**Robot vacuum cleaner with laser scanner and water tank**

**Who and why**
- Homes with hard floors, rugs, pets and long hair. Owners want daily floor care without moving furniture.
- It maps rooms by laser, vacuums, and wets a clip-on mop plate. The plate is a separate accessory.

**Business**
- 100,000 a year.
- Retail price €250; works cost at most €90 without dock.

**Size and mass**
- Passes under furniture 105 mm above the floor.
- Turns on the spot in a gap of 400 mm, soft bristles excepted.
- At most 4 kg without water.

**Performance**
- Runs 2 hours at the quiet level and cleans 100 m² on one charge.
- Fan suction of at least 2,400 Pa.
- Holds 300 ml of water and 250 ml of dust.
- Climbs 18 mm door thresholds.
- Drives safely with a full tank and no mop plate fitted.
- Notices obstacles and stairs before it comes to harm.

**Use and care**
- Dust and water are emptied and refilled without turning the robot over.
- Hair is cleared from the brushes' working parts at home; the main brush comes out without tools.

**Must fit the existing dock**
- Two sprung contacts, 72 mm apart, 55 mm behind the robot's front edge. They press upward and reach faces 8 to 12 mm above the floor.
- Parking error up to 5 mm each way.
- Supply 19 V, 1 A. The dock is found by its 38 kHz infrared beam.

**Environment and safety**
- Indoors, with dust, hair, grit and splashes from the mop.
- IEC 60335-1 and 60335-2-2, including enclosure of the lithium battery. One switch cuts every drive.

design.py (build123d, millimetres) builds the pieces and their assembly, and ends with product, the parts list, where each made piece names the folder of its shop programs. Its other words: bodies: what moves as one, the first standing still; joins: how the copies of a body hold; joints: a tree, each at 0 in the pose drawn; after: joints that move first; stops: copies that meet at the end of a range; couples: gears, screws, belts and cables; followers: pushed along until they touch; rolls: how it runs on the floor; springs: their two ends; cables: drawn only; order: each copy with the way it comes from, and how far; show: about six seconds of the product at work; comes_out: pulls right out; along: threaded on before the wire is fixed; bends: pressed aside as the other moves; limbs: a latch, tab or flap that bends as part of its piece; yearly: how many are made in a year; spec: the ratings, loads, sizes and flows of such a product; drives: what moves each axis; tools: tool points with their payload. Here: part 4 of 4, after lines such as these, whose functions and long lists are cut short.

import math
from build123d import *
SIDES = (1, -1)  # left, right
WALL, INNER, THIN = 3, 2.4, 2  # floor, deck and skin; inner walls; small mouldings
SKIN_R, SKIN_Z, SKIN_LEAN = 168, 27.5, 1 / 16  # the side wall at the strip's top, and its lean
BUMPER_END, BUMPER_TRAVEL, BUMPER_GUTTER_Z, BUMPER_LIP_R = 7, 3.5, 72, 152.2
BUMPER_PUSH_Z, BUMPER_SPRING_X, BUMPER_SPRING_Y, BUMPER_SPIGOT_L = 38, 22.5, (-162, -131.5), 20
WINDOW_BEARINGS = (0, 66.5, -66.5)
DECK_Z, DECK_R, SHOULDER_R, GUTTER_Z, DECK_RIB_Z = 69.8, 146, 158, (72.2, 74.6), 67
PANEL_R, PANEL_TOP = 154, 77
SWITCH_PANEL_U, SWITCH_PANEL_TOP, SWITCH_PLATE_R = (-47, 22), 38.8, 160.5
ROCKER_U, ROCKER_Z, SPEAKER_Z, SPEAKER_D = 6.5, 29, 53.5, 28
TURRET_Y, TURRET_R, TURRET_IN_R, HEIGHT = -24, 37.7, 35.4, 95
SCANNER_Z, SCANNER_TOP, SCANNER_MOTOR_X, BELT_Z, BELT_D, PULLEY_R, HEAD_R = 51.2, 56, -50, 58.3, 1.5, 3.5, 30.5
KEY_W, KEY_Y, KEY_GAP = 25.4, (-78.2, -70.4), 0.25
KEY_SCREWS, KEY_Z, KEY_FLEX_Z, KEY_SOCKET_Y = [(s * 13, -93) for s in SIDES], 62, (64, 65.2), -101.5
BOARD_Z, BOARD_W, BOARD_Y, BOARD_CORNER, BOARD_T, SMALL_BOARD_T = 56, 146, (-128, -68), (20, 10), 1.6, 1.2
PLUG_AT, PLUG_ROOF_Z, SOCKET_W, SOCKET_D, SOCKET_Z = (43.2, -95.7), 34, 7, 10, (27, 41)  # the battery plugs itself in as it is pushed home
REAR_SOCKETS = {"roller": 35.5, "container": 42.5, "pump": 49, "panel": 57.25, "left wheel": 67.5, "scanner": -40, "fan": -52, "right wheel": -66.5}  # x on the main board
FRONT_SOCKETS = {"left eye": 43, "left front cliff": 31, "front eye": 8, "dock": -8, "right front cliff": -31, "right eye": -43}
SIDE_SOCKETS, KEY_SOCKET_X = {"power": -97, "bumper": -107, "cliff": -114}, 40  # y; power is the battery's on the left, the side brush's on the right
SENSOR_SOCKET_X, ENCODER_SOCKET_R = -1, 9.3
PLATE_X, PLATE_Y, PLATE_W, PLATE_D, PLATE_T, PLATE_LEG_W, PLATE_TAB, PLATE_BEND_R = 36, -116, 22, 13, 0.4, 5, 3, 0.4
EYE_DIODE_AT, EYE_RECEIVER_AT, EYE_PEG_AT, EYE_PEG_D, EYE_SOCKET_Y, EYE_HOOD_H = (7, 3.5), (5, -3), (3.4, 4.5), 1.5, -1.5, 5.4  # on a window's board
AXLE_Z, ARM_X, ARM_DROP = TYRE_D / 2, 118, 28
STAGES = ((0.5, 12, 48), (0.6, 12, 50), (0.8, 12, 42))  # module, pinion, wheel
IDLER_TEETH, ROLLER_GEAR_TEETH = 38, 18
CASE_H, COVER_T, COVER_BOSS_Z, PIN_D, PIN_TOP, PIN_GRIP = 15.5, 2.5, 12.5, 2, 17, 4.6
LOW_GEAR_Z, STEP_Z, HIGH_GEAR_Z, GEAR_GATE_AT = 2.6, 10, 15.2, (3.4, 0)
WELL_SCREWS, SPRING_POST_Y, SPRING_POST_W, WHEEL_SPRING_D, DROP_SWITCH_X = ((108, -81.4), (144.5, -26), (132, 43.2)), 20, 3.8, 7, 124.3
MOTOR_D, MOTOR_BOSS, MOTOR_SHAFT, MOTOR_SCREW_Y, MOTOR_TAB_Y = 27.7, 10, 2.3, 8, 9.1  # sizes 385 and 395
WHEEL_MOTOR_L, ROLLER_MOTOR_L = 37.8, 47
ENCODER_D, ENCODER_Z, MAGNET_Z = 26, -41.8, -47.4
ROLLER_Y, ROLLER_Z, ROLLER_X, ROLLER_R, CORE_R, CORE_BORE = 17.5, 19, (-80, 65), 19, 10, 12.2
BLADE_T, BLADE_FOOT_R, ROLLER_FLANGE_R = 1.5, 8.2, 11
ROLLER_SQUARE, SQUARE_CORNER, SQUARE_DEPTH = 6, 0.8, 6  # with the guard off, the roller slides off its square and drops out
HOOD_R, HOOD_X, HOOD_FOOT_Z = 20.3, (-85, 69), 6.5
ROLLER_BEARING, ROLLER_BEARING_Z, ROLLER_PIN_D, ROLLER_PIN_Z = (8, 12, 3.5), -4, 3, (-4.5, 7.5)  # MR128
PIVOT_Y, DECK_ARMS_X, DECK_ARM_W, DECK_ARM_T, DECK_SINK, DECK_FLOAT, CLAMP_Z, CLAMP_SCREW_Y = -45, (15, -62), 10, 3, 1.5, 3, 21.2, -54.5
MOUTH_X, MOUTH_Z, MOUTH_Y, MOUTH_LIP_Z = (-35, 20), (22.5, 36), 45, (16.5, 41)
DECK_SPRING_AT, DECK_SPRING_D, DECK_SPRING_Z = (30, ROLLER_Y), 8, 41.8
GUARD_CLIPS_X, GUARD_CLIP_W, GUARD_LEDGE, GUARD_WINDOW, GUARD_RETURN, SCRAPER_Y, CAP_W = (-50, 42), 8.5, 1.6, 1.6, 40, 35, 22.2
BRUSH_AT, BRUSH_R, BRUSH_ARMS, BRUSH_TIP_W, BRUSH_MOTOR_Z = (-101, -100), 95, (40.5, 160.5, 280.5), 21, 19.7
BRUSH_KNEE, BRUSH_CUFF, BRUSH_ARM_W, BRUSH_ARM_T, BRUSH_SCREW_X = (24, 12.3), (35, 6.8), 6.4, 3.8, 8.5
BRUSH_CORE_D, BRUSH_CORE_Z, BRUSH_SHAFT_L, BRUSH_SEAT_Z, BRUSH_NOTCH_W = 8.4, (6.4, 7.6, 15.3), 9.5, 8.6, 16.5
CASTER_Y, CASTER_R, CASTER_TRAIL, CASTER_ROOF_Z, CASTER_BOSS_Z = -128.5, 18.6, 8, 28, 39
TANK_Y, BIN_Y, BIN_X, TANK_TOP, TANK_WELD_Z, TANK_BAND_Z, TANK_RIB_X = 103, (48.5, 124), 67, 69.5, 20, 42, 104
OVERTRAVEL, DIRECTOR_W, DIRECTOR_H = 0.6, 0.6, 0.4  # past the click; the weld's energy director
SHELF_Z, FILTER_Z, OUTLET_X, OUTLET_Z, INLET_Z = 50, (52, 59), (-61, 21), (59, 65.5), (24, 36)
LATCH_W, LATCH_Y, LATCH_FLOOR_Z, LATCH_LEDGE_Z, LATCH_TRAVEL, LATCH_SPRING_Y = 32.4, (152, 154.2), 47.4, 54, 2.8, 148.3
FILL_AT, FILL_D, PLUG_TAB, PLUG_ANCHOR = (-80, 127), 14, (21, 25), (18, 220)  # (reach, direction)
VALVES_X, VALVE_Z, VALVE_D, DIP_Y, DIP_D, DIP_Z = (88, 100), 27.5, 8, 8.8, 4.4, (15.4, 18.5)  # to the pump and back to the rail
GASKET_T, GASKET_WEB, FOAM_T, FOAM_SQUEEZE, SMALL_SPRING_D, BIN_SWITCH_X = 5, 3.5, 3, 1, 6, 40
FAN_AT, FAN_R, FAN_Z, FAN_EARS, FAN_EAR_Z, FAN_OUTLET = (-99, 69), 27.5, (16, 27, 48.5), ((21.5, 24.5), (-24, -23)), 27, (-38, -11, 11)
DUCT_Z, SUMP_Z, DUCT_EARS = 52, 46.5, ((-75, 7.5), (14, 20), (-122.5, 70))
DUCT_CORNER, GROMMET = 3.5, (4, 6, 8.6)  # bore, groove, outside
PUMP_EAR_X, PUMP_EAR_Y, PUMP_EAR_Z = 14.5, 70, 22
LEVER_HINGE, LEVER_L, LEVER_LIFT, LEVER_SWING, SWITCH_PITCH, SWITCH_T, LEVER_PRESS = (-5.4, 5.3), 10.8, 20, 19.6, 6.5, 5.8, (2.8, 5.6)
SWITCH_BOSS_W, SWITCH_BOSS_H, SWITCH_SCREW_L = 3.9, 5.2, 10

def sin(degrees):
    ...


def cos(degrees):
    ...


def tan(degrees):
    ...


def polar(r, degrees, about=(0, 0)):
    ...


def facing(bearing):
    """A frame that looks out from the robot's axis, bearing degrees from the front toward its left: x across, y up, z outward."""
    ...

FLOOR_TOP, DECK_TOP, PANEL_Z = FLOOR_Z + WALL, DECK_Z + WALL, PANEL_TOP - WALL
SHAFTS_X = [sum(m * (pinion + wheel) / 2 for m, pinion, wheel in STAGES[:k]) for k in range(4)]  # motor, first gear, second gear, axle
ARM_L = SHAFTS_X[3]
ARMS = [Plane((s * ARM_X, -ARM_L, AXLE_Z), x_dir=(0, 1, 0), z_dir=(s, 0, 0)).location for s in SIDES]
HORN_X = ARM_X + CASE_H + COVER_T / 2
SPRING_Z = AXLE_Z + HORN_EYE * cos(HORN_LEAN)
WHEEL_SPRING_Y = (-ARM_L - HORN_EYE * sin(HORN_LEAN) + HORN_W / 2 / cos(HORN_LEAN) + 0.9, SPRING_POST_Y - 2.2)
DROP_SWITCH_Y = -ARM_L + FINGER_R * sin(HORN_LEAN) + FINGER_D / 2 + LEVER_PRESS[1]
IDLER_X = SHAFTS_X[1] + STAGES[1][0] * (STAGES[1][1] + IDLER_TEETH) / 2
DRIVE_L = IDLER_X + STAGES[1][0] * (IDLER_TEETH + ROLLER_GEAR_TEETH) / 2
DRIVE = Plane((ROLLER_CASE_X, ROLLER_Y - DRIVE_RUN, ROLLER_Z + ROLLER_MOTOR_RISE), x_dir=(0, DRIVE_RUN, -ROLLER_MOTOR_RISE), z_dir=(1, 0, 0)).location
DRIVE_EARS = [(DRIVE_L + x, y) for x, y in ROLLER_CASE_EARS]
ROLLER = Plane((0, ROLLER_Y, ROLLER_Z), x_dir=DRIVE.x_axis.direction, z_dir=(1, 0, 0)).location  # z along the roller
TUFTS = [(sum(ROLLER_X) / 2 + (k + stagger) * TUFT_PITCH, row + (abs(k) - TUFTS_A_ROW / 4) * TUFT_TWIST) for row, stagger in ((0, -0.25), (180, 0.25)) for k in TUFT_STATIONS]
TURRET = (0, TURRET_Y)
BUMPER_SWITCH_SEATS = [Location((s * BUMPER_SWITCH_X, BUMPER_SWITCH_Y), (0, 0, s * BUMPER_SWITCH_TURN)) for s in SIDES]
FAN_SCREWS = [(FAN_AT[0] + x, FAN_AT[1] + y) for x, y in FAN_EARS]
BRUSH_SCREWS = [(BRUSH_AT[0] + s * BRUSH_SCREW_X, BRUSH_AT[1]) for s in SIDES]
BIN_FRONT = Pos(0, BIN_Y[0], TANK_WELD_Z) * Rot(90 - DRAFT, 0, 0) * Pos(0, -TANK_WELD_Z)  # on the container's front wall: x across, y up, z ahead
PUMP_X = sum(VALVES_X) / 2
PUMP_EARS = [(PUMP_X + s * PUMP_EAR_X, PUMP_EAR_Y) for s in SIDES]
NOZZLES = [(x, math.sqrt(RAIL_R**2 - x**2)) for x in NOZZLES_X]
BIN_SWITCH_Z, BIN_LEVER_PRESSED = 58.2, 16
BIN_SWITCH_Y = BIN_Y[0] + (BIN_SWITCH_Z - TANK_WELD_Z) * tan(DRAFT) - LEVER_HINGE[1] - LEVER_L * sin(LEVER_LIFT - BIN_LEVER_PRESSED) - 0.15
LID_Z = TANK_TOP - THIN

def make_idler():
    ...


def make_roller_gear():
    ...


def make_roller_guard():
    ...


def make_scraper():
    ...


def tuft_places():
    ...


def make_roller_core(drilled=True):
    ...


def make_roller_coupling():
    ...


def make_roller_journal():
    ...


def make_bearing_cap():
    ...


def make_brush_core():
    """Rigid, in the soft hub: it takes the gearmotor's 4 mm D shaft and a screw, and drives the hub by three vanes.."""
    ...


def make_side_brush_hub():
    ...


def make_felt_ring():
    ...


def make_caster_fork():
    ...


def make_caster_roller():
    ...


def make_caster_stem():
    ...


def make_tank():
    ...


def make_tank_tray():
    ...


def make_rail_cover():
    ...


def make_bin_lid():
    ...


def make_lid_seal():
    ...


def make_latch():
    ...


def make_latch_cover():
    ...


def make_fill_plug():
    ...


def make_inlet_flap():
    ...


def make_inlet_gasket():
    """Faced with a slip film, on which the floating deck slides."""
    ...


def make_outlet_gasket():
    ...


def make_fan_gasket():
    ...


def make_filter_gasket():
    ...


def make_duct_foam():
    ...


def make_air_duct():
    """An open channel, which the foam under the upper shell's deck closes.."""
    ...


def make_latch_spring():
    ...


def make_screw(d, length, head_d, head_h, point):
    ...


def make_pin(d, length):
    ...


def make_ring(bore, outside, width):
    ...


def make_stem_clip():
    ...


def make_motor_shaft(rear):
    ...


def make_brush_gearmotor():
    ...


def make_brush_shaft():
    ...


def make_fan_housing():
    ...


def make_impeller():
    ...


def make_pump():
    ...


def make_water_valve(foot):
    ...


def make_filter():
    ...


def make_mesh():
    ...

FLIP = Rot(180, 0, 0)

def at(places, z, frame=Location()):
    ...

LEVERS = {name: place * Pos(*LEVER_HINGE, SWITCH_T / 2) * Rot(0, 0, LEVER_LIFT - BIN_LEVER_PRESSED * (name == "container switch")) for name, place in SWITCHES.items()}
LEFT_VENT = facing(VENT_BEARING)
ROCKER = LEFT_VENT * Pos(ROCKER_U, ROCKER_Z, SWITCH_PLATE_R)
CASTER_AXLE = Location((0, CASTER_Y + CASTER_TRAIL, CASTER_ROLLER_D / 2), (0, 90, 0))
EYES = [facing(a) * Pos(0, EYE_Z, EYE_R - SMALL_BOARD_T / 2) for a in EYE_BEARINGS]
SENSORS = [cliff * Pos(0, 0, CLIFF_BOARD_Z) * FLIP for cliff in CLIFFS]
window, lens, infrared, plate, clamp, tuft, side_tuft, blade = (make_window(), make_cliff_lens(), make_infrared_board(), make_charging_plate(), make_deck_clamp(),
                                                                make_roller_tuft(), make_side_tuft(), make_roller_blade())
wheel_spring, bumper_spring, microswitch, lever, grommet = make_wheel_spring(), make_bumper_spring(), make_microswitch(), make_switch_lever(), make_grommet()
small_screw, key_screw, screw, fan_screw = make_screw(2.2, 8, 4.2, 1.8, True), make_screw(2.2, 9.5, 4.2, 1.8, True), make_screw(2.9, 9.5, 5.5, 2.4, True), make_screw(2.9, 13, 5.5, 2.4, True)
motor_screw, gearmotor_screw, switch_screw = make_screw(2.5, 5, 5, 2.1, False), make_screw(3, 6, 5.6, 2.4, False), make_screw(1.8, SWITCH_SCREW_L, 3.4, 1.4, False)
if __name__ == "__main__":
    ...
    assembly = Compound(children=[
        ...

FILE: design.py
        DRIVE * make_motor_shaft(-ROLLER_MOTOR_L - 2.4),  # Roller motor shaft-1
        DRIVE * Pos(IDLER_X, 0) * make_idler(),  # Idler-1
        DRIVE * Pos(DRIVE_L, 0) * make_roller_gear(),  # Roller gear-1
        DRIVE * Pos(DRIVE_L, 0, ROLLER_BEARING_Z) * make_ring(8, 9.6, 3.5),  # Roller inner ring-1
        DRIVE * Pos(DRIVE_L, 0, ROLLER_BEARING_Z) * make_ring(9.66, 12, 3.5),  # Roller outer ring-1
        *[place * screw for place in at(DRIVE_EARS, THIN, DRIVE)],  # Drive screw
        ROLLER * make_roller_core(),  # Roller core-1
        ROLLER * Pos(0, 0, ROLLER_X[1] - THIN) * make_roller_coupling(),  # Roller coupling-1
        ROLLER * Pos(0, 0, ROLLER_X[0] + THIN) * FLIP * make_roller_journal(),  # Roller journal-1
        ROLLER * Pos(0, 0, ROLLER_X[0] + THIN - ROLLER_PIN_Z[1]) * make_pin(ROLLER_PIN_D, ROLLER_PIN_Z[1] - ROLLER_PIN_Z[0]),  # Roller pin-1
        *[ROLLER * Rot(0, 0, a) * Rot(0, -90, 0) * blade for a in (0, 180)],  # Roller blade
        *[ROLLER * place * tuft for place in tuft_places()],  # Roller tuft
        Location((ROLLER_X[0], ROLLER_Y, ROLLER_Z), (0, -90, 0)) * make_bearing_cap(),  # Bearing cap-1
        make_roller_guard(),  # Roller guard-1
        Location((0, SCRAPER_Y + BLADE_T, 0), (90, 0, 0)) * make_scraper(),  # Scraper-1
        Pos(*BRUSH_AT, BRUSH_MOTOR_Z) * make_brush_gearmotor(),  # Brush gearmotor-1
        Pos(*BRUSH_AT, BRUSH_MOTOR_Z) * make_brush_shaft(),  # Brush shaft-1
        *[place * FLIP * gearmotor_screw for place in at(BRUSH_SCREWS, BRUSH_MOTOR_Z - INNER)],  # Gearmotor screw
        Pos(*BRUSH_AT, BRUSH_MOTOR_Z - INNER - 2) * make_felt_ring(),  # Felt ring-1
        Pos(BRUSH_AT) * make_brush_core(),  # Brush core-1
        Pos(*BRUSH_AT, BRUSH_SEAT_Z) * FLIP * make_screw(2, 6, 4, 1.6, False),  # Brush screw-1
        Pos(BRUSH_AT) * make_side_brush_hub(),  # Side brush hub-1
        *[Pos(BRUSH_AT) * Rot(0, 0, a) * side_tuft for a in BRUSH_ARMS],  # Side tuft
        Pos(0, CASTER_Y) * make_caster_fork(),  # Caster fork-1
        Pos(0, CASTER_Y) * make_caster_stem(),  # Caster stem-1
        Pos(0, CASTER_Y, CASTER_BOSS_Z + 0.22) * make_stem_clip(),  # Stem clip-1
        CASTER_AXLE * make_caster_roller(),  # Caster roller-1
        CASTER_AXLE * Pos(0, 0, -14) * make_pin(PIN_D, 28),  # Caster pin-1
        Pos(FAN_AT) * make_fan_housing(),  # Fan housing-1
        Pos(FAN_AT) * make_impeller(),  # Impeller-1
        *[place * grommet for place in at(FAN_SCREWS, FAN_EAR_Z)],  # Fan grommet
        *[place * make_ring(3, GROMMET[0], THIN + 3) for place in at(FAN_SCREWS, FAN_EAR_Z - 1.5)],  # Fan sleeve
        *[place * fan_screw for place in at(FAN_SCREWS, FAN_EAR_Z + THIN + 1.5)],  # Fan screw
        Pos(*FAN_AT, FAN_Z[2]) * make_fan_gasket(),  # Fan gasket-1
        make_air_duct(),  # Air duct-1
        Pos(0, 0, DECK_Z - FOAM_T) * make_duct_foam(),  # Duct foam-1
        *[place * FLIP * screw for place in at(DUCT_EARS, DUCT_Z)],  # Duct screw
        make_pump(),  # Pump-1
        *[place * screw for place in at(PUMP_EARS, PUMP_EAR_Z + THIN)],  # Pump screw
        make_tank(),  # Tank-1
        make_tank_tray(),  # Tank tray-1
        make_rail_cover(),  # Rail cover-1
        Pos(VALVES_X[0], TANK_Y, VALVE_Z) * make_water_valve(DIP_Z[0]),  # Water valve-1
        Pos(VALVES_X[1], TANK_Y, VALVE_Z) * make_water_valve(DIP_Z[1]),  # Return valve-1
        Pos(*FILL_AT, LID_Z) * make_fill_plug(),  # Fill plug-1
        make_latch(),  # Latch-1
        Pos(0, LATCH_SPRING_Y, LATCH_FLOOR_Z) * make_latch_spring(),  # Latch spring-1
        make_latch_cover(),  # Latch cover-1
        Pos(0, 0, SHELF_Z) * make_filter_gasket(),  # Filter gasket-1
        make_mesh(),  # Mesh-1
        make_filter(),  # Filter-1
        make_bin_lid(),  # Bin lid-1
        make_lid_seal(),  # Lid seal-1
        BIN_FRONT * Pos(0, 0, -2.7) * make_inlet_flap(),  # Inlet flap-1
        BIN_FRONT * make_inlet_gasket(),  # Inlet gasket-1
        BIN_FRONT * make_outlet_gasket(),  # Outlet gasket-1
    ])


# The product

X, Y, UP, DOWN = [1, 0, 0], [0, 1, 0], [0, 0, 1], [0, 0, -1]
WHITE, BLACK, SMOKE = "#f2f2f2 plastic", "#1c1c1c plastic", "#9a9a9c clear plastic"
SCANNER = "laser distance scanner unit 5 V 2 W, 300 rpm, with motor, belt and bearing"
FAN = "brushless fan motor 14.4 V 25 W, 25000 rpm, with driver, impeller and volute, 2700 Pa"
WHEEL_MOTOR = "brushed DC motor 385, 14.4 V, 5400 rpm, with knurled shaft and rear shaft"  # the knurl, which holds the pinion, is drawn plain
ROLLER_MOTOR = "brushed DC motor 395, 14.4 V, 8000 rpm, with knurled shaft"
GEARMOTOR = "gear motor 25 mm, 12 V, 90 rpm, 0.04 N m"  # the board chops the 14.4 V down to it
MICROSWITCH = "lever microswitch 12.8 x 6.5 x 5.8, 3 A, operating position 7.5 +-0.8, with solder tags"
MINIATURE_BEARING = "sealed miniature ball bearing MR128-2RS, 8 x 12 x 3.5"
FILTER = "pleated fine filter 129 x 72 x 7 in a frame with a grip, with its clip-on nylon mesh prefilter"
MAIN_SWITCH = "rocker switch KCD1, 21 x 15, 6 A"
MOTOR_THREADS = [{"male": False, "d": 2.5, "pitch": 0.45, "from": [0, s * MOTOR_SCREW_Y, 0], "to": [0, s * MOTOR_SCREW_Y, -3.5]} for s in SIDES]


def made(material, finish, *names, **more):
    return {name: {"folder": name.lower().replace(" ", "_"), "material": material, "finish": finish, **more} for name in names}


def bought(what, material, finish, grams, **more):
    return {"bought": what, "material": material, "finish": finish, "grams": grams, **more}


def copies(name, first, last=None):
    return [f"{name}-{k}" for k in range(first, (last or first) + 1)]


def point(frame, *local):
    return [round(v, 3) for v in (frame * Pos(*local)).position]


def way(frame, *local):
    return [round(v, 5) for v in (frame * Pos(*local)).position - frame.position]


def put(names, side=None, travel=30, **more):
    return {"put": [names] if isinstance(names, str) else names, **({"from": side, "travel": travel} if side else {}), **more}


def hinge(name, on, centre, axis=X, **more):
    return {"name": name, "type": "hinge", "on": on, "moves": name, "at": centre, "axis": axis, **more}


def mesh(follows, drive, follower_teeth, driver_teeth, *between):
    return {"follows": follows, "drive": drive, "ratio": -driver_teeth / follower_teeth, "between": list(between)}


def motor_steps(k, motor, pins, out):
    """The motor, its pinion and the gear pins of gearbox k."""
    return [put(motor, [-v for v in out], 60), put(copies("Motor screw", 2 * k - 1, 2 * k), out), put(f"Motor pinion-{k}", out), put(pins, out)]


def wheel_module(k, side, hand):
    """Bodies, joints, joins, gear meshes and steps of the left (k = 1) or right wheel."""
    name, arm, out, inward = hand.lower(), ARMS[k - 1], [side, 0, 0], [-side, 0, 0]
    case, cover, well, motor, shaft = f"Wheel gear case-{k}", f"{hand} gear cover-1", f"{hand} wheel cover-1", f"Wheel motor-{k}", f"Wheel motor shaft-{k}"
    pinion_, first, second, last, hub, tyre = (f"{piece}-{k}" for piece in ("Motor pinion", "First gear", "Second gear", "Axle gear", "Wheel hub", "Tyre"))
    inner, outer, encoder, magnet = (f"{piece}-{k}" for piece in ("Bearing inner ring", "Bearing outer ring", "Encoder board", "Encoder magnet"))
    pins, screws, switch = [f"Gear pin-{k}", f"Long gear pin-{k}"], copies("Gear cover screw", 3 * k - 2, 3 * k), [f"Microswitch-{k + 2}", f"Switch lever-{k + 2}"]
    shafts = [f"{name} {shaft_}" for shaft_ in ("rotor", "first gear", "second gear", "wheel")]
    return {
        "bodies": {f"{name} arm": [case, cover, motor, outer, encoder, *pins, *screws, *copies("Motor screw", 2 * k - 1, 2 * k)],
                   **dict(zip(shafts, ([shaft, pinion_, magnet], [first], [second], [last, inner, hub, tyre, f"Hub screw-{k}"])))},
        "joints": [hinge(f"{name} arm", "frame", point(arm, 0, 0, 0), [-1, 0, 0], range=[0, ARM_DROP], lifted=True),
                   *(hinge(shaft_, f"{name} arm", point(arm, x, 0, STEP_Z)) for shaft_, x in zip(shafts[::-1], SHAFTS_X[::-1]))],
        "joins": [[pinion_, shaft, "press"], [magnet, shaft, "press"], [encoder, motor, "solder"], [outer, case, "press"], [inner, last, "press"], [tyre, hub, "overmould"],
                  *([pin, case, "press"] for pin in pins)],
        "couples": [mesh(shafts[i], shafts[i + 1], *STAGES[i][1:], *[pinion_, first, second, last][i:i + 2]) for i in (2, 1, 0)],
        "stops": [{"joint": f"{name} arm", "at": angle, "between": [cover, well]} for angle in (0, ARM_DROP)],
        "springs": [{"copy": f"Wheel spring-{k}", "from": [f"{name} arm", [side * HORN_X, WHEEL_SPRING_Y[0], SPRING_Z]], "to": ["frame", [side * HORN_X, WHEEL_SPRING_Y[1], SPRING_Z]]}],
        "followers": [{"joint": f"{name} drop switch", "between": [switch[1], cover], "toward": -1}],
        "drives": [{"joint": f"{name} wheel", "by": [motor, shaft], "rated": 0.2, "peak": 0.5, "speed": 520}],
        "groups": [{"group": f"{name} wheel", "steps": [put(hub), put(tyre, inward)]},
                   {"group": f"{name} arm", "steps": [put(case), put([inner, outer], out), *motor_steps(k, [motor, shaft], pins, out), put(last, out, 40), put(first, out), put(second, out), put(cover, out),
                                                      put(screws, out), put(f"@{name} wheel", inward), put(f"Hub screw-{k}", inward),
                                                      put(encoder, inward, 12), put(magnet, inward, 10)]}],  # the magnet is pressed flush with the shaft's end
        "order": [put(f"@{name} arm", UP, 80), put(well, UP, 50), put(copies("Wheel cover screw", 3 * k - 2, 3 * k), UP), put(switch, UP, 15), put(f"Switch screw-{k + 2}", UP, 15),
                  put(f"Wheel spring-{k}", UP, 15)]}


MODULES = [wheel_module(1, 1, "Left"), wheel_module(2, -1, "Right")]


def both(key):
    return [item for module in MODULES for item in module[key]]


TUFT_COPIES = copies("Roller tuft", 1, len(TUFTS))
SCANNER_COPIES = [f"Scanner {piece}-1" for piece in ("base", "inner ring", "outer ring", "head", "pulley", "belt")]
ROLLER_COPIES = ["Roller core-1", "Roller coupling-1", "Roller journal-1", *copies("Roller blade", 1, 2), *TUFT_COPIES]
ROLLER_PINS, ROLLER_RINGS = copies("Gear pin", 3, 4), ["Roller inner ring-1", "Roller outer ring-1"]


def harness(d, colours, *corners, end="frame"):
    """Cores of diameter d side by side, in straight runs from the main board, with bends of more than three diameters; their far end is on that body."""
    points, n = [Vector(corner) for corner in corners], len(colours)
    ways = [(b - a).normalized() for a, b in zip(points, points[1:])]
    spread = d / 2 / sin(180 / n) if n > 1 else 0
    across = Vector(UP).cross(ways[0]).normalized()
    marks = [(points[0], ways[0], across)]
    for corner, before, after in zip(points[1:], ways, ways[1:]):
        bend = before.get_angle(after)
        cut = (3.1 * d + spread) * tan(bend / 2)
        marks.append((corner - before * cut, before, across))
        across = across.rotate(Axis((0, 0, 0), before.cross(after)), bend)
        marks.append((corner + after * cut, after, across))
    marks.append((points[-1], ways[-1], across))

    def entry(body, angle, place, heading, side):
        place += (side * cos(angle) + heading.cross(side) * sin(angle)) * spread
        return [body, [round(v, 2) for v in place], [round(v, 4) for v in heading]]

    bodies = ["frame"] * (len(marks) - 1) + [end]
    return [{"d": d, "finish": f"{colour} plastic", "through": [entry(body, 360 * k / n, *mark) for body, mark in zip(bodies, marks)]} for k, colour in enumerate(colours)]


def sensor_end(place, y=0):
    """The last two corners of a lead that plugs into the back of a cliff sensor's or a window's board."""
    return point(place, 6.5, y, -1.5), point(place, SENSOR_SOCKET_X, y, -1.5)


def side_leads(s, hand):
    """To the wheel, its drop switch, the bumper switch, the two cliff sensors, the side window and the charging plate of one side."""
    edge, wheel_x, cliff_x, encoder_y = s * BOARD_W / 2, REAR_SOCKETS[f"{hand} wheel"], FRONT_SOCKETS[f"{hand} front cliff"], ENCODER_SOCKET_R - ARM_L
    front, side, eye, eye_x = sensor_end(SENSORS[s < 0]), sensor_end(SENSORS[2 + (s < 0)]), EYES[1 + (s < 0)], FRONT_SOCKETS[f"{hand} eye"]
    tags = [point(BUMPER_SWITCH_SEATS[s < 0], 0, y, BUMPER_PUSH_Z) for y in (11.5, 5)]
    dock_x, tab = FRONT_SOCKETS["dock"] + s, (s * (PLATE_X - PLATE_W / 2 + PLATE_TAB / 2), PLATE_Y)
    return [
        *harness(0.8, CORES[:5], (wheel_x - s, REAR, LOW), (wheel_x - s, -52, LOW), (s * 61, encoder_y, AXLE_Z), (s * (ARM_X + ENCODER_Z - 4), encoder_y, AXLE_Z), end=f"{hand} arm"),
        *harness(0.8, CORES[:2], (wheel_x + 2.5 * s, REAR, LOW), (wheel_x + 2.5 * s, -62, LOW), (s * 100, -29, HIGH), (s * DROP_SWITCH_X, -29, HIGH), (s * DROP_SWITCH_X, DROP_SWITCH_Y + 5, HIGH)),
        *harness(0.8, CORES[:2], (edge, SIDE_SOCKETS["bumper"], LOW), (s * 81, SIDE_SOCKETS["bumper"], LOW), (s * 79, -100, 48), *tags),
        *harness(0.7, CORES[:4], (edge, SIDE_SOCKETS["cliff"], LOW), (s * 79, SIDE_SOCKETS["cliff"], LOW), (s * 91, -117, 63.5), (s * 124, -87, 63.5), (s * 137.8, -70, 62), (s * 142, -40, 62),
             (*side[0][:2], 62), *side),
        *harness(0.7, CORES, (eye_x, FRONT, LOW), (eye_x, FRONT - 9, LOW), (s * 69, -135, 61), (s * 104, -110, 61), (s * 126, -88, 61), (s * 138.5, -69, HIGH), point(eye, 6.5, 8.5, -5),
                 *sensor_end(eye, EYE_SOCKET_Y)),
        *harness(0.7, CORES[:4], (cliff_x, FRONT, LOW), (cliff_x, FRONT - 7, LOW), (cliff_x, FRONT - 7, 46), (*front[0][:2], 36), *front),
        *harness(1.1, [CORES[s < 0]], (dock_x, FRONT, HIGH), (dock_x, FRONT - 9, HIGH), (dock_x, FRONT - 9, 52.9), (*tab, 52.9), (*tab, FLOOR_TOP + PLATE_T))]


def motor_leads(s, colour):
    """One pole of the roller's motor, of the side brush's, and of the main switch."""
    x, y, tab, panel_x = REAR_SOCKETS["roller"] + s, SIDE_SOCKETS["power"] - s, point(DRIVE, 0, s * MOTOR_TAB_Y, -ROLLER_MOTOR_L - 5), REAR_SOCKETS["panel"] + 1.1 + 0.5 * s
    blade = point(ROCKER, 3.5 - 3.5 * s, 0, -34)
    return [*harness(1.3, [colour], (x, REAR - 3.5, HIGH), (x, -53, HIGH), (x, -53, 44), (17 - s, -44, 44), (17 - s, *tab[1:]), tab, end="deck"),
            *harness(1.1, [colour], (-BOARD_W / 2, y, HIGH), (BRUSH_AT[0] + 8 * s + 6, y, HIGH), (BRUSH_AT[0] + 8 * s, BRUSH_AT[1] + 0.8, HIGH)),
            *harness(0.8, [colour], (panel_x, REAR, LOW), (panel_x, -4, LOW), (93 + s, 40, LOW), (*blade[:2], LOW), blade, point(ROCKER, 3.5 - 3.5 * s, 0, -20))]


FRONT, REAR = BOARD_Y
CORES = ("red", "black", "yellow", "white", "blue", "green")
LOW, HIGH, BATTERY_PLUG_Z, BATTERY_LEAD_Z = BOARD_Z + BOARD_T + 1.6, BOARD_Z + BOARD_T + 2.4, 62, 49  # the plugs' heights

SCANNER_X, FAN_X, BIN_LEAD_X, PUMP_LEAD_X, SPEAKER_X = (REAR_SOCKETS[name] - (name == "panel") for name in ("scanner", "fan", "container", "pump", "panel"))
CABLES = [
    *side_leads(1, "left"), *side_leads(-1, "right"), *motor_leads(1, "red"), *motor_leads(-1, "black"),
    *harness(1.7, CORES[:3], (BOARD_W / 2 - 6, SIDE_SOCKETS["power"], BATTERY_PLUG_Z), (87, SIDE_SOCKETS["power"], BATTERY_PLUG_Z), (87, SIDE_SOCKETS["power"], BATTERY_LEAD_Z),
             (*PLUG_AT, BATTERY_LEAD_Z), (*PLUG_AT, SOCKET_Z[1])),
    *harness(1, CORES[:4], (FAN_X, REAR, HIGH), (FAN_X, -58, HIGH), (-58, -40, 63), (-72, -12, 63), (-91, -4, 40), (-91, 38, 40), (-91, 38, 21), (*polar(18, -76, FAN_AT), 21)),
    *harness(0.7, CORES[:5], (SCANNER_X, REAR, LOW), (SCANNER_X, -55, LOW), (SCANNER_X, TURRET_Y - 27, SCANNER_Z - 2.5), (-7, TURRET_Y - 27, SCANNER_Z - 2.5)),
    *harness(0.8, CORES[:2], (BIN_LEAD_X, REAR, LOW), (BIN_LEAD_X, 10, LOW), (BIN_SWITCH_X, 25, BIN_SWITCH_Z + SWITCH_T / 2), (BIN_SWITCH_X, BIN_SWITCH_Y - 5, BIN_SWITCH_Z + SWITCH_T / 2)),
    *harness(0.8, CORES[:2], (PUMP_LEAD_X, REAR, LOW), (PUMP_LEAD_X, 0, LOW), (86, 43, LOW), (PUMP_X, 43, VALVE_Z), (PUMP_X, 52, VALVE_Z)),
    *harness(0.8, CORES[:2], (SPEAKER_X, REAR, LOW), (SPEAKER_X, -2, LOW), (91, 42, LOW), point(LEFT_VENT, 0, SPEAKER_Z, 138), point(LEFT_VENT, 0, SPEAKER_Z, SWITCH_PLATE_R - THIN - 5)),
    *harness(0.7, CORES, (FRONT_SOCKETS["front eye"], FRONT, LOW), (FRONT_SOCKETS["front eye"], FRONT - 8, LOW), *sensor_end(EYES[0], EYE_SOCKET_Y)),
    *harness(0.7, CORES[:4], (KEY_SOCKET_X, KEY_SOCKET_Y, LOW), (34, KEY_SOCKET_Y, LOW), (26, KEY_SOCKET_Y, KEY_Z + 1.6), (20, KEY_SOCKET_Y, KEY_Z + 1.6)),
]

product = {
    "name": "Robot vacuum cleaner with laser scanner and water tank",
    "yearly": 100000,
    "pieces": {
        **made("PC-ABS V0", WHITE, "Chassis", "Battery door", "Upper shell", "Switch panel"),  # they enclose the battery and the boards
        **made("PC-ABS", WHITE, "Top panel", "Bumper", "Turret guard", "Turret cap"),
        **made("ABS", WHITE, "Keys"),
        **made("ABS", "#b4b7ba plastic", "Bumper strip", "Left wheel cover", "Right wheel cover", "Wheel hub", "Deck clamp"),
        **made("PA6-GF30", "#b4b7ba plastic", "Wheel gear case", "Left gear cover", "Right gear cover", "Roller gear case", "Roller gear cover"),
        **made("ABS", "#3a3a3c plastic", "Brush deck", "Roller guard", "Roller core", "Roller coupling", "Roller journal", "Air duct"),
        **made("PC", "#2a2a2c plastic", "Window", "Cliff lens"),  # they pass infrared
        **made("ABS", BLACK, "Cliff baffle", "Eye hood"),
        **made("PC", SMOKE, "Tank", "Tank tray", "Rail cover", "Latch cover", "Bin lid"),
        **made("acetal (POM)", "#77787a plastic", "Latch", "Bearing cap", "Caster roller"),
        **made("acetal (POM)", "#f0ead8 plastic", "Motor pinion", "Second gear", "Idler"),
        **made("PA6", "#d8d2bc plastic", "First gear", "Axle gear", "Roller gear"),
        **made("PA6", BLACK, "Caster fork", "Brush core"),
        **made("TPE", "black rubber", "Tyre", "Side brush hub"),
        **made("TPE", "grey rubber", "Lid seal"),
        **made("silicone", "grey rubber", "Fill plug"),
        **made("rubber EPDM", "black rubber", "Roller blade", "Scraper", "Inlet flap"),
        **made("foam", "black foam", "Inlet gasket", "Outlet gasket", "Fan gasket", "Filter gasket", "Duct foam", "Battery pad"),
        **made("felt", "grey felt", "Felt ring"),
        **made("brass C260", "nickel", "Charging plate", set=True),
        **made("cold-heading steel C10C", "zinc steel", "Caster stem"),
        **made("sintered steel", "blackened steel", "Counterweight", "Nose weight"),
        **made("stainless steel 304", "stainless steel", "Bumper spring", "Deck spring", "Latch spring"),
        **made("spring steel", "zinc steel", "Wheel spring"),
        **made("FR4", "green", "Main board", "Key board", "Infrared board", "Window board", "Encoder board"),
        **{f"{use} screw": {"bought": "TAPPING 2.9x9.5"} for use in ("Shell", "Scanner", "Board", "Door", "Hub", "Wheel cover", "Clamp", "Drive", "Duct", "Pump")},
        **{f"{use} screw": {"bought": "TAPPING 2.2x8"} for use in ("Strip", "Turret", "Cliff", "Gear cover")},
        "Key screw": {"bought": "TAPPING 2.2x9.5"},
        "Fan screw": {"bought": "TAPPING 2.9x13"},
        "Weight screw": {"bought": "TAPPING 2.9x38"},
        "Switch screw": bought("thread-forming pan-head screw for plastics 1.8 x 10", "steel", "zinc steel", 0.27,
                               threads=[{"male": True, "d": 1.8, "pitch": -0.8, "from": [0, 0, 0], "to": [0, 0, -SWITCH_SCREW_L]}]),
        "Motor screw": {"bought": "ISO7045 M2.5x5"},  # these, the gearmotor's and the side brush's have a dry nylon locking patch
        "Gearmotor screw": {"bought": "ISO7045 M3x6"},
        "Brush screw": {"bought": "ISO7045 M2x6"},
        "Gear pin": {"bought": "ISO2338 2x16"},
        "Long gear pin": {"bought": "ISO2338 2x20"},
        "Caster pin": {"bought": "ISO2338 2x28"},
        "Roller pin": {"bought": "ISO2338 3x12"},
        "Stem clip": bought("round-wire grip ring 0.45 for a 4 mm caster stem", "spring steel", "blackened steel", 0.02, flexible=True),
        "Bearing inner ring": {"bought": "BEARING 6800"},
        "Bearing outer ring": {"bought": "BEARING 6800"},
        "Roller inner ring": bought(MINIATURE_BEARING, "steel", "steel", 0.4),
        "Roller outer ring": bought(MINIATURE_BEARING, "steel", "steel", 0.7),
        "Wheel motor": bought(WHEEL_MOTOR, "steel", "zinc steel", 75, threads=MOTOR_THREADS),
        "Wheel motor shaft": bought(WHEEL_MOTOR, "steel", "steel", 2),
        "Roller motor": bought(ROLLER_MOTOR, "steel", "zinc steel", 100, threads=MOTOR_THREADS),
        "Roller motor shaft": bought(ROLLER_MOTOR, "steel", "steel", 1.7),
        "Encoder magnet": bought("plastic-bonded ferrite ring magnet 12 x 2.3 x 3, 8 poles", "ferrite", BLACK, 1.3),
        "Brush gearmotor": bought(GEARMOTOR, "steel", "zinc steel", 68, threads=[{"male": False, "d": 3, "pitch": 0.5, "from": [s * BRUSH_SCREW_X, 0, 0], "to": [s * BRUSH_SCREW_X, 0, 4.5]} for s in SIDES]),
        "Brush shaft": bought(GEARMOTOR, "steel", "steel", 1.6, threads=[{"male": False, "d": 2, "pitch": 0.4, "from": [0, 0, -BRUSH_SHAFT_L], "to": [0, 0, 6 - BRUSH_SHAFT_L]}]),
        "Side tuft": bought("tuft of nylon bristles 0.2 mm, 70 long", "nylon", BLACK, 0.6, flexible=True),
        "Roller tuft": bought("tuft of nylon bristles 0.15 mm, 13 long, with anchor wire", "nylon", BLACK, 0.06, flexible=True),
        "Scanner base": bought(SCANNER, "ABS", BLACK, 85),
        "Scanner inner ring": bought(SCANNER, "steel", "steel", 8),
        "Scanner outer ring": bought(SCANNER, "steel", "steel", 14),
        "Scanner head": bought(SCANNER, "ABS", "#b9b9b9 plastic", 65),
        "Scanner pulley": bought(SCANNER, "acetal", WHITE, 1),
        "Scanner belt": bought(SCANNER, "rubber", "black rubber", 0.5, flexible=True),
        "Fan housing": bought(FAN, "PBT", BLACK, 150),
        "Impeller": bought(FAN, "PBT", WHITE, 12),
        "Fan grommet": bought("rubber grommet 4 x 6 x 8.6 for a 2 mm wall", "rubber", "black rubber", 0.2),
        "Fan sleeve": bought("brass spacer sleeve 3 x 4 x 5", "brass", "brass", 0.2),
        "Pump": bought("micro diaphragm water pump 5 V 1 W, 60 ml/min", "PBT", WHITE, 35),
        "Water valve": bought("silicone check valve 8 mm with dip tube, opens at 2 kPa", "silicone", "white rubber", 0.6),
        "Return valve": bought("silicone check valve 8 mm with outlet tube, opens at 2 kPa", "silicone", "white rubber", 0.6),
        "Filter": bought(FILTER, "polyester", "white", 18),
        "Mesh": bought(FILTER, "nylon", WHITE, 5.5),
        "Battery": bought("lithium-ion battery pack 4S1P 18650, 14.4 V 2600 mAh, with protection board, thermistor and plug", "lithium-ion", "#1d55c4 plastic", 205),
        "Battery socket": bought("snap-in blade socket for battery packs, 3 poles, 7 A", "pa66", BLACK, 1.5),
        "Microswitch": bought(MICROSWITCH, "pbt", BLACK, 0.5),
        "Switch lever": bought(MICROSWITCH, "stainless steel 301", "stainless steel", 0.1),
        "Main switch": bought(MAIN_SWITCH, "pa66", BLACK, 2.8),
        "Rocker": bought(MAIN_SWITCH, "pa66", BLACK, 0.9),
        "Speaker": bought("voice loudspeaker 28 mm, 8 ohm, 1 W", "steel", "black", 5.5),
    },
    "bodies": {
        "frame": ["Chassis-1"],
        **{name: members for module in MODULES for name, members in module["bodies"].items()},
        "deck": ["Brush deck-1", "Roller gear case-1", "Roller gear cover-1", "Roller motor-1", "Roller outer ring-1", "Bearing cap-1", "Roller guard-1", "Scraper-1",
                 *copies("Motor screw", 5, 6), *ROLLER_PINS, *copies("Gear cover screw", 7, 8), *copies("Drive screw", 1, 2)],
        "roller": ["Roller gear-1", "Roller inner ring-1", "Roller pin-1", *ROLLER_COPIES],
        "roller idler": ["Idler-1"],
        "roller first gear": ["First gear-3"],
        "roller rotor": ["Roller motor shaft-1", "Motor pinion-3"],
        "side brush": ["Brush shaft-1", "Brush core-1", "Brush screw-1", "Side brush hub-1", "Felt ring-1", *copies("Side tuft", 1, 3)],
        "scanner": ["Scanner head-1", "Scanner outer ring-1"],
        "scanner rotor": ["Scanner pulley-1"],
        "fan": ["Impeller-1"],
        "caster": ["Caster fork-1", "Caster stem-1", "Stem clip-1", "Caster pin-1"],
        "caster roller": ["Caster roller-1"],
        "bumper": ["Bumper-1", "Bumper strip-1", *copies("Window", 1, 3), *copies("Strip screw", 1, 6), *copies("Bumper spring", 1, 2)],
        "container": [f"{piece}-1" for piece in ("Tank", "Tank tray", "Rail cover", "Water valve", "Return valve", "Fill plug", "Latch cover", "Latch spring", "Filter gasket", "Mesh", "Filter",
                                                "Bin lid", "Lid seal", "Inlet flap", "Inlet gasket", "Outlet gasket")],
        "latch": ["Latch-1"],
        "main switch": ["Rocker-1"],
        **{name: [f"Switch lever-{k}"] for k, name in enumerate(LEVERS, 1)},
    },
    "joins": [
        *both("joins"),
        ["Top panel-1", "Upper shell-1", "snap"], ["Roller guard-1", "Brush deck-1", "snap"], ["Main switch-1", "Switch panel-1", "snap"], ["Battery socket-1", "Chassis-1", "snap"],
        ["Turret cap-1", "Turret guard-1", "weld"], ["Switch panel-1", "Upper shell-1", "weld"], ["Tank tray-1", "Tank-1", "weld"], ["Rail cover-1", "Tank tray-1", "weld"],
        ["Latch cover-1", "Tank-1", "weld"],  # all ultrasonic
        *[[window_, "Bumper-1", "glue"] for window_ in copies("Window", 1, 3)],
        *[[plate_, "Chassis-1", "stake"] for plate_ in copies("Charging plate", 1, 2)],  # their tabs are folded over
        ["Speaker-1", "Switch panel-1", "glue"], ["Battery pad-1", "Battery door-1", "glue"], ["Fan gasket-1", "Fan housing-1", "glue"], ["Scraper-1", "Roller guard-1", "glue"],
        ["Duct foam-1", "Upper shell-1", "glue"], ["Lid seal-1", "Bin lid-1", "overmould"],
        ["Motor pinion-3", "Roller motor shaft-1", "press"], ["Roller pin-1", "Roller journal-1", "press"], ["Roller inner ring-1", "Roller gear-1", "press"],
        *[[f"Eye hood-{k}", f"Window board-{k}", "press"] for k in (1, 2, 3)], *[[spring_, "Bumper-1", "press"] for spring_ in copies("Bumper spring", 1, 2)],
        *[[copy, "Roller gear case-1", "press"] for copy in ("Roller outer ring-1", *ROLLER_PINS)],
        *[[copy, "Roller core-1", "press" if copy in TUFT_COPIES else "glue"] for copy in ROLLER_COPIES[1:]],  # a wire, driven in with each tuft, anchors it
        *[["Side brush hub-1", insert, "overmould"] for insert in ("Brush core-1", *copies("Side tuft", 1, 3))],
        ["Caster stem-1", "Caster fork-1", "press"], ["Caster pin-1", "Caster fork-1", "press"], ["Stem clip-1", "Caster stem-1", "snap"],
        ["Return valve-1", "Rail cover-1", "press"],
        *[[f"{piece}-1", "Tank-1", "press"] for piece in ("Water valve", "Return valve", "Fill plug", "Lid seal")],
        *[[f"{piece}-1", "Tank-1", "glue"] for piece in ("Inlet flap", "Inlet gasket", "Outlet gasket", "Filter gasket")],
    ],
    "joints": [
        *both("joints"),
        hinge("deck", "frame", [0, PIVOT_Y, ROLLER_Z], range=[-DECK_SINK, DECK_FLOAT], lifted=True),
        *[hinge(name, "deck", point(DRIVE, x, 0, STEP_Z)) for name, x in (("roller", DRIVE_L), ("roller idler", IDLER_X), ("roller first gear", SHAFTS_X[1]), ("roller rotor", 0))],
        hinge("side brush", "frame", [*BRUSH_AT, BRUSH_MOTOR_Z], UP),
        hinge("scanner", "frame", [*TURRET, BELT_Z], UP),
        hinge("scanner rotor", "frame", [SCANNER_MOTOR_X, TURRET_Y, BELT_Z], UP),
        hinge("fan", "frame", [*FAN_AT, FAN_Z[1]], UP),
        hinge("caster", "frame", [0, CASTER_Y, CASTER_ROOF_Z], UP),
        hinge("caster roller", "caster", point(CASTER_AXLE, 0, 0, 0)),
        # Hit on a flank, the bumper floats up to 2.8 mm sideways as well
        {"name": "bumper", "type": "slide", "on": "frame", "moves": "bumper", "at": [0, -SKIN_R, BUMPER_PUSH_Z], "axis": Y, "range": [0, BUMPER_TRAVEL]},
        {"name": "container", "type": "slide", "on": "frame", "moves": "container", "at": [0, TANK_Y, TANK_BAND_Z], "axis": Y, "range": [-OVERTRAVEL, 130],
         "comes_out": True, "after": {"latch": LATCH_TRAVEL}},
        {"name": "latch", "type": "slide", "on": "container", "moves": "latch", "at": [0, LATCH_Y[0], LATCH_LEDGE_Z], "axis": DOWN, "range": [0, LATCH_TRAVEL]},
        hinge("main switch", "frame", point(ROCKER, 0, 0, 1), way(ROCKER, 0, -1, 0), range=[0, 20], holds_by=["Rocker-1", "Main switch-1"]),
        *[hinge(name, "frame", point(place, 0, 0, 0), way(place, 0, 0, -1), range=[end - BIN_LEVER_PRESSED * (name == "container switch") for end in (0, LEVER_SWING)]) for name, place in LEVERS.items()],
    ],
    "stops": [
        *both("stops"),
        {"joint": "deck", "at": -DECK_SINK, "between": ["Brush deck-1", "Chassis-1"]},
        {"joint": "deck", "at": DECK_FLOAT, "between": ["Brush deck-1", "Deck clamp-1"]},
        {"joint": "bumper", "at": 0, "between": ["Bumper strip-1", "Chassis-1"]},
        {"joint": "bumper", "at": BUMPER_TRAVEL, "between": ["Bumper-1", "Chassis-1"]},
        {"joint": "container", "at": -OVERTRAVEL, "between": ["Tank-1", "Chassis-1"]},
        {"joint": "latch", "at": 0, "between": ["Latch-1", "Latch cover-1"]},
        {"joint": "latch", "at": LATCH_TRAVEL, "between": ["Latch-1", "Tank-1"]},
    ],
    "couples": [
        *both("couples"),
        mesh("roller idler", "roller", IDLER_TEETH, ROLLER_GEAR_TEETH, "Idler-1", "Roller gear-1"),
        mesh("roller first gear", "roller idler", STAGES[1][1], IDLER_TEETH, "First gear-3", "Idler-1"),
        mesh("roller rotor", "roller first gear", *STAGES[0][1:], "Motor pinion-3", "First gear-3"),
        {"follows": "scanner rotor", "drive": "scanner", "between": ["Scanner pulley-1", "Scanner head-1"], "belt": "Scanner belt-1"},
    ],
    "followers": [
        *both("followers"),
        *[{"joint": f"{hand} bumper switch", "between": [f"Switch lever-{k}", "Bumper-1"], "toward": -1} for k, hand in ((1, "left"), (2, "right"))],
        {"joint": "container switch", "between": ["Switch lever-5", "Tank-1"], "toward": -1},
    ],
    "limbs": [
        *[{"name": name, "of": "Keys-1", "box": [[min(0, s * 27), KEY_SCREWS[0][1] + 3.5, KEY_Z + 1], [max(0, s * 27), KEY_Y[1] + 1, PANEL_TOP]], "at": [0, KEY_SCREWS[0][1] + 5.5, sum(KEY_FLEX_Z) / 2],
           "axis": [-1, 0, 0], "range": [0, 1.8]} for name, s in (("home key", 1), ("power key", -1))],
        {"name": "inlet flap", "of": "Inlet flap-1", "box": [[MOUTH_X[0] - 3, INLET_Z[0] - 2, -1], [MOUTH_X[1] + 3, INLET_Z[1] + 1, 1.5]], "at": point(BIN_FRONT, 0, INLET_Z[1] + 1, -2.45), "axis": X, "range": [0, 60]},
    ],
    "bends": [[tuft_, wheel] for tuft_ in copies("Side tuft", 1, 3) for wheel in ("Tyre-2", "Caster roller-1")],  # the bristles' tips sweep past both
    "springs": [
        *both("springs"),
        *[{"copy": f"Bumper spring-{k}", "from": ["bumper", [s * BUMPER_SPRING_X, BUMPER_SPRING_Y[0], BUMPER_PUSH_Z]], "to": ["frame", [s * BUMPER_SPRING_X, BUMPER_SPRING_Y[1], BUMPER_PUSH_Z]]}
          for k, s in enumerate(SIDES, 1)],
        {"copy": "Deck spring-1", "from": ["deck", [*DECK_SPRING_AT, DECK_SPRING_Z]], "to": ["frame", [*DECK_SPRING_AT, DECK_Z]]},
        {"copy": "Latch spring-1", "from": ["container", [0, LATCH_SPRING_Y, LATCH_FLOOR_Z]], "to": ["latch", [0, LATCH_SPRING_Y, LID_Z - THIN]]},
    ],
    "drives": [
        *both("drives"),
        {"joint": "roller", "by": ["Roller motor-1", "Roller motor shaft-1"], "rated": 0.04, "peak": 0.1, "speed": 7800},
        {"joint": "side brush", "by": ["Brush gearmotor-1", "Brush shaft-1"], "rated": 0.04, "peak": 0.1, "speed": 540},
        {"joint": "scanner", "by": ["Scanner base-1", "Scanner pulley-1"], "rated": 0.004, "peak": 0.01, "speed": 1800},
        {"joint": "fan", "by": ["Fan housing-1", "Impeller-1"], "rated": 0.007, "peak": 0.012, "speed": 150000},
    ],
    "tools": [{"on": "Tank-1", "at": [0, 135, 36], "payload_kg": 0.3}],  # the water; the mop plate and cloth under the nozzles are accessories, and left off
    "rolls": {"along": [0, -1, 0], "wheels": [["left wheel", "Tyre-1"], ["right wheel", "Tyre-2"], ["caster roller", "Caster roller-1"]]},
    # Rails: the battery gives 14.4 V and up to 6.4 A through a 7 A fuse and a 35 A MOSFET that the main switch turns on, so the switch cuts every drive.
    # The dock's 19 V, 1 A come through the plates and a fuse to a stand-alone charger on the battery's side of that MOSFET, which also wakes a flat pack.
    # A step-down converter makes 5 V, 3 A, and a regulator 3.3 V, 1 A.
    # 14.4 V: each wheel motor on its bridge (limited to 0.8 A); roller (2 A) and side brush (0.5 A) on MOSFETs with shunts; the fan (1.8 A) has its own driver, with PWM and speed wires.
    # 5 V: scanner (0.3 A, serial line), its motor and the pump (0.2 A each) on MOSFETs, and the speaker's amplifier.
    # 3.3 V: two Hall encoders, four cliff boards, three window boards with the receivers of the dock's beam, five microswitches and two keys, each on an input of the controller.
    # Every lead has a keyed plug on the main board, unlike its neighbours; a wheel's plug also takes its drop switch, and the panel's, a JST GH, both main switch and speaker.
    # The leads are drawn without their plugs, ties and service loops
    "cables": CABLES,
    "order": [
        *both("groups"),
        {"group": "roller", "steps": [put("Roller core-1"), put("Roller blade-1", way(ROLLER, 0, 1, 0), 12), put("Roller blade-2", way(ROLLER, 0, -1, 0), 12),
                                      *[put(copy, way(ROLLER * place, 0, 0, 1), 14) for copy, place in zip(TUFT_COPIES, tuft_places())],
                                      put("Roller coupling-1", X, 15), put("Roller journal-1", [-1, 0, 0], 15), put("Roller pin-1", [-1, 0, 0], 15), put("Bearing cap-1", [-1, 0, 0], 10)]},
        {"group": "roller drive", "steps": [put("Roller gear case-1"), put(ROLLER_RINGS, X), *motor_steps(3, ["Roller motor-1", "Roller motor shaft-1"], ROLLER_PINS, X), put("First gear-3", X),
                                            put("Roller gear-1", X, 40), put("Idler-1", X), put("Roller gear cover-1", X), put(copies("Gear cover screw", 7, 8), X)]},
        {"group": "guard", "steps": [put("Roller guard-1"), put("Scraper-1", DOWN, 8)]},
        {"group": "deck", "steps": [put("Brush deck-1"), put("@roller drive", X, 60), put(copies("Drive screw", 1, 2), X)]},
        {"group": "caster", "steps": [put("Caster fork-1"), put("Caster stem-1", DOWN, 45), put("Caster roller-1", DOWN), put("Caster pin-1", X, 40), put("Stem clip-1", UP, 5)]},
        {"group": "side brush", "steps": [put("Side brush hub-1"), put("Brush core-1", DOWN, 15),  # the hub is moulded over core and tufts
                                          *[put(f"Side tuft-{k}", [*polar(1, a), -0.5], 15) for k, a in enumerate(BRUSH_ARMS, 1)]]},
        {"group": "fan", "steps": [put(["Fan housing-1", "Impeller-1"]), put(copies("Fan grommet", 1, 2), UP, 10), put(copies("Fan sleeve", 1, 2), UP, 10), put("Fan gasket-1", UP, 10)]},
        {"group": "door", "steps": [put("Battery door-1"), put("Battery pad-1", UP, 10)]},
        {"group": "lid", "steps": [put("Bin lid-1"), put("Lid seal-1", DOWN, 15)]},
        {"group": "tray", "steps": [put("Tank tray-1"), put("Rail cover-1", UP, 10)]},
        *[{"group": f"eye {k}", "steps": [put(f"Window board-{k}"), put(f"Eye hood-{k}", way(place, 0, 0, 1), 10)]} for k, place in enumerate(EYES, 1)],
        {"group": "container", "steps": [put("Tank-1"), put(["Water valve-1", "Return valve-1"], path=[[0, 4, 0], [0, 0, -20]]), put("Inlet flap-1", path=[[0, 3, 0], [0, 0, -35]]), put("@tray", DOWN),
                                         put("Latch spring-1", UP), put("Latch-1", UP), put("Latch cover-1", UP, 10), put("Fill plug-1", UP, 10), put("Filter gasket-1", UP), put(["Filter-1", "Mesh-1"], UP),
                                         put("@lid", UP, 15), put(["Inlet gasket-1", "Outlet gasket-1"], [0, -1, 0], 10)]},
        {"group": "turret", "steps": [put("Turret guard-1"), put("Turret cap-1", UP, 10)]},
        {"group": "switch panel", "steps": [put("Switch panel-1"), put(["Main switch-1", "Rocker-1"], way(ROCKER, 0, 0, 1)), put("Speaker-1", way(ROCKER, 0, 0, -1), 10)]},
        {"group": "shell", "steps": [put("Upper shell-1"), put("@switch panel", path=[way(ROCKER, 0, 0, -6), [0, 0, -60]]), put("@turret", DOWN, 80), put(copies("Turret screw", 1, 4), DOWN),
                                     put(SCANNER_COPIES, DOWN, 80), put(copies("Scanner screw", 1, 3), DOWN), put("Keys-1", DOWN), put("Key board-1", DOWN), put(copies("Key screw", 1, 2), DOWN),
                                     put("Duct foam-1", DOWN, 55), put("Air duct-1", DOWN, 55), put(copies("Duct screw", 1, 3), DOWN), put(["Microswitch-5", "Switch lever-5"], DOWN, 15), put("Switch screw-5", DOWN, 15)]},
        {"group": "bumper", "steps": [put("Bumper-1"), *[put(f"Window-{k}", way(facing(a), 0, 0, 1), 15) for k, a in enumerate(WINDOW_BEARINGS, 1)], put(copies("Bumper spring", 1, 2), Y, 15)]},
        put("Chassis-1"),
        put(copies("Charging plate", 1, 2), DOWN, 15), put("Battery socket-1", DOWN, 40),
        put(copies("Cliff lens", 1, 4), UP, 55), put(copies("Cliff baffle", 1, 4), UP, 55), put(copies("Infrared board", 1, 4), UP, 55), put(copies("Cliff screw", 1, 8), UP, 55),
        *[put(f"@eye {k}", UP) for k in (1, 2, 3)],
        *[put([f"Microswitch-{k}", f"Switch lever-{k}"], UP) for k in (1, 2)], put(copies("Switch screw", 1, 2), UP),
        put("@caster", DOWN, 40), put(copies("Counterweight", 1, 2), UP, 45), put("Nose weight-1", UP, 45), put(copies("Weight screw", 1, 4), UP, 45),
        put("@deck", UP, 70), put(copies("Deck clamp", 1, 2), UP, 45), put(copies("Clamp screw", 1, 2), UP, 45),
        *both("order"),
        put(["Brush gearmotor-1", "Brush shaft-1"], UP, 60), put(copies("Gearmotor screw", 1, 2), DOWN),
        put("@fan", UP, 60), put(copies("Fan screw", 1, 2), UP, 45),
        put("Pump-1", UP, 50), put(copies("Pump screw", 1, 2), UP, 50),
        put("Main board-1", UP), put(copies("Board screw", 1, 4), UP),
        put("@container", Y, 130),
        put("Deck spring-1", UP), put("@shell", UP, 70), put(copies("Shell screw", 1, 8), DOWN, 65),
        put("@bumper", [0, -1, 0], 180), put("Bumper strip-1", DOWN), put(copies("Strip screw", 1, 6), DOWN),
        put("Top panel-1", UP, 40),
        put("Battery-1", DOWN, 50), put("@door", DOWN, 15), put(copies("Door screw", 1, 2), DOWN),
        put("@roller", path=[[-SQUARE_DEPTH - 0.3, 0, 0], [0, 0, -40]]), put("@guard", DOWN),
        put("Felt ring-1", DOWN, 15), put("@side brush", DOWN, 20), put("Brush screw-1", DOWN, 15),
    ],
    "show": [
        {"move": {"roll": 200, "side brush": 720, "roller": 1440, "scanner": 1080, "fan": 2160}, "seconds": 2, "steady": True},
        {"move": {"bumper": BUMPER_TRAVEL, "deck": DECK_FLOAT, "side brush": 840, "roller": 1680, "scanner": 1260, "fan": 2520}, "seconds": 0.4, "steady": True},
        {"move": {"bumper": 0, "deck": 0, "roll": 80, "caster": 180, "side brush": 1260, "roller": 2520, "scanner": 1890, "fan": 3780}, "seconds": 1.2, "steady": True},
        {"move": {"latch": LATCH_TRAVEL}, "seconds": 0.4},
        {"move": {"container": 110}, "seconds": 1},
        {"move": {"container": 0}, "seconds": 0.8},
        {"move": {"latch": 0}, "seconds": 0.3},
    ],
    "spec": {
        "size": [None, None, HEIGHT], "volts": 14.4,
        # The mean draw of a run at the quiet level: fan at 60% of its speed 5.4 W, roller 4, wheels 2.4, side brush 1, scanner 2, pump 0.2, boards 1.5, converters 1.
        # At full suction and with every drive at its rating it takes 47 W, and a charge lasts 0.8 h.
        "watts": 18, "run_hours": 2,
        "grams": 3500,
        "flows": [{"of": "air", "in": [-7.5, ROLLER_Y + 14, HOOD_FOOT_Z], "out": [FAN_AT[0] + FAN_OUTLET[0] + 2, FAN_AT[1], 38], "open": {"inlet flap": 60}},
                  {"of": "water", "in": [VALVES_X[0], TANK_Y + DIP_Y, 17], "out": [*NOZZLES[0], 15], "bore": 0.8}],
    },
}
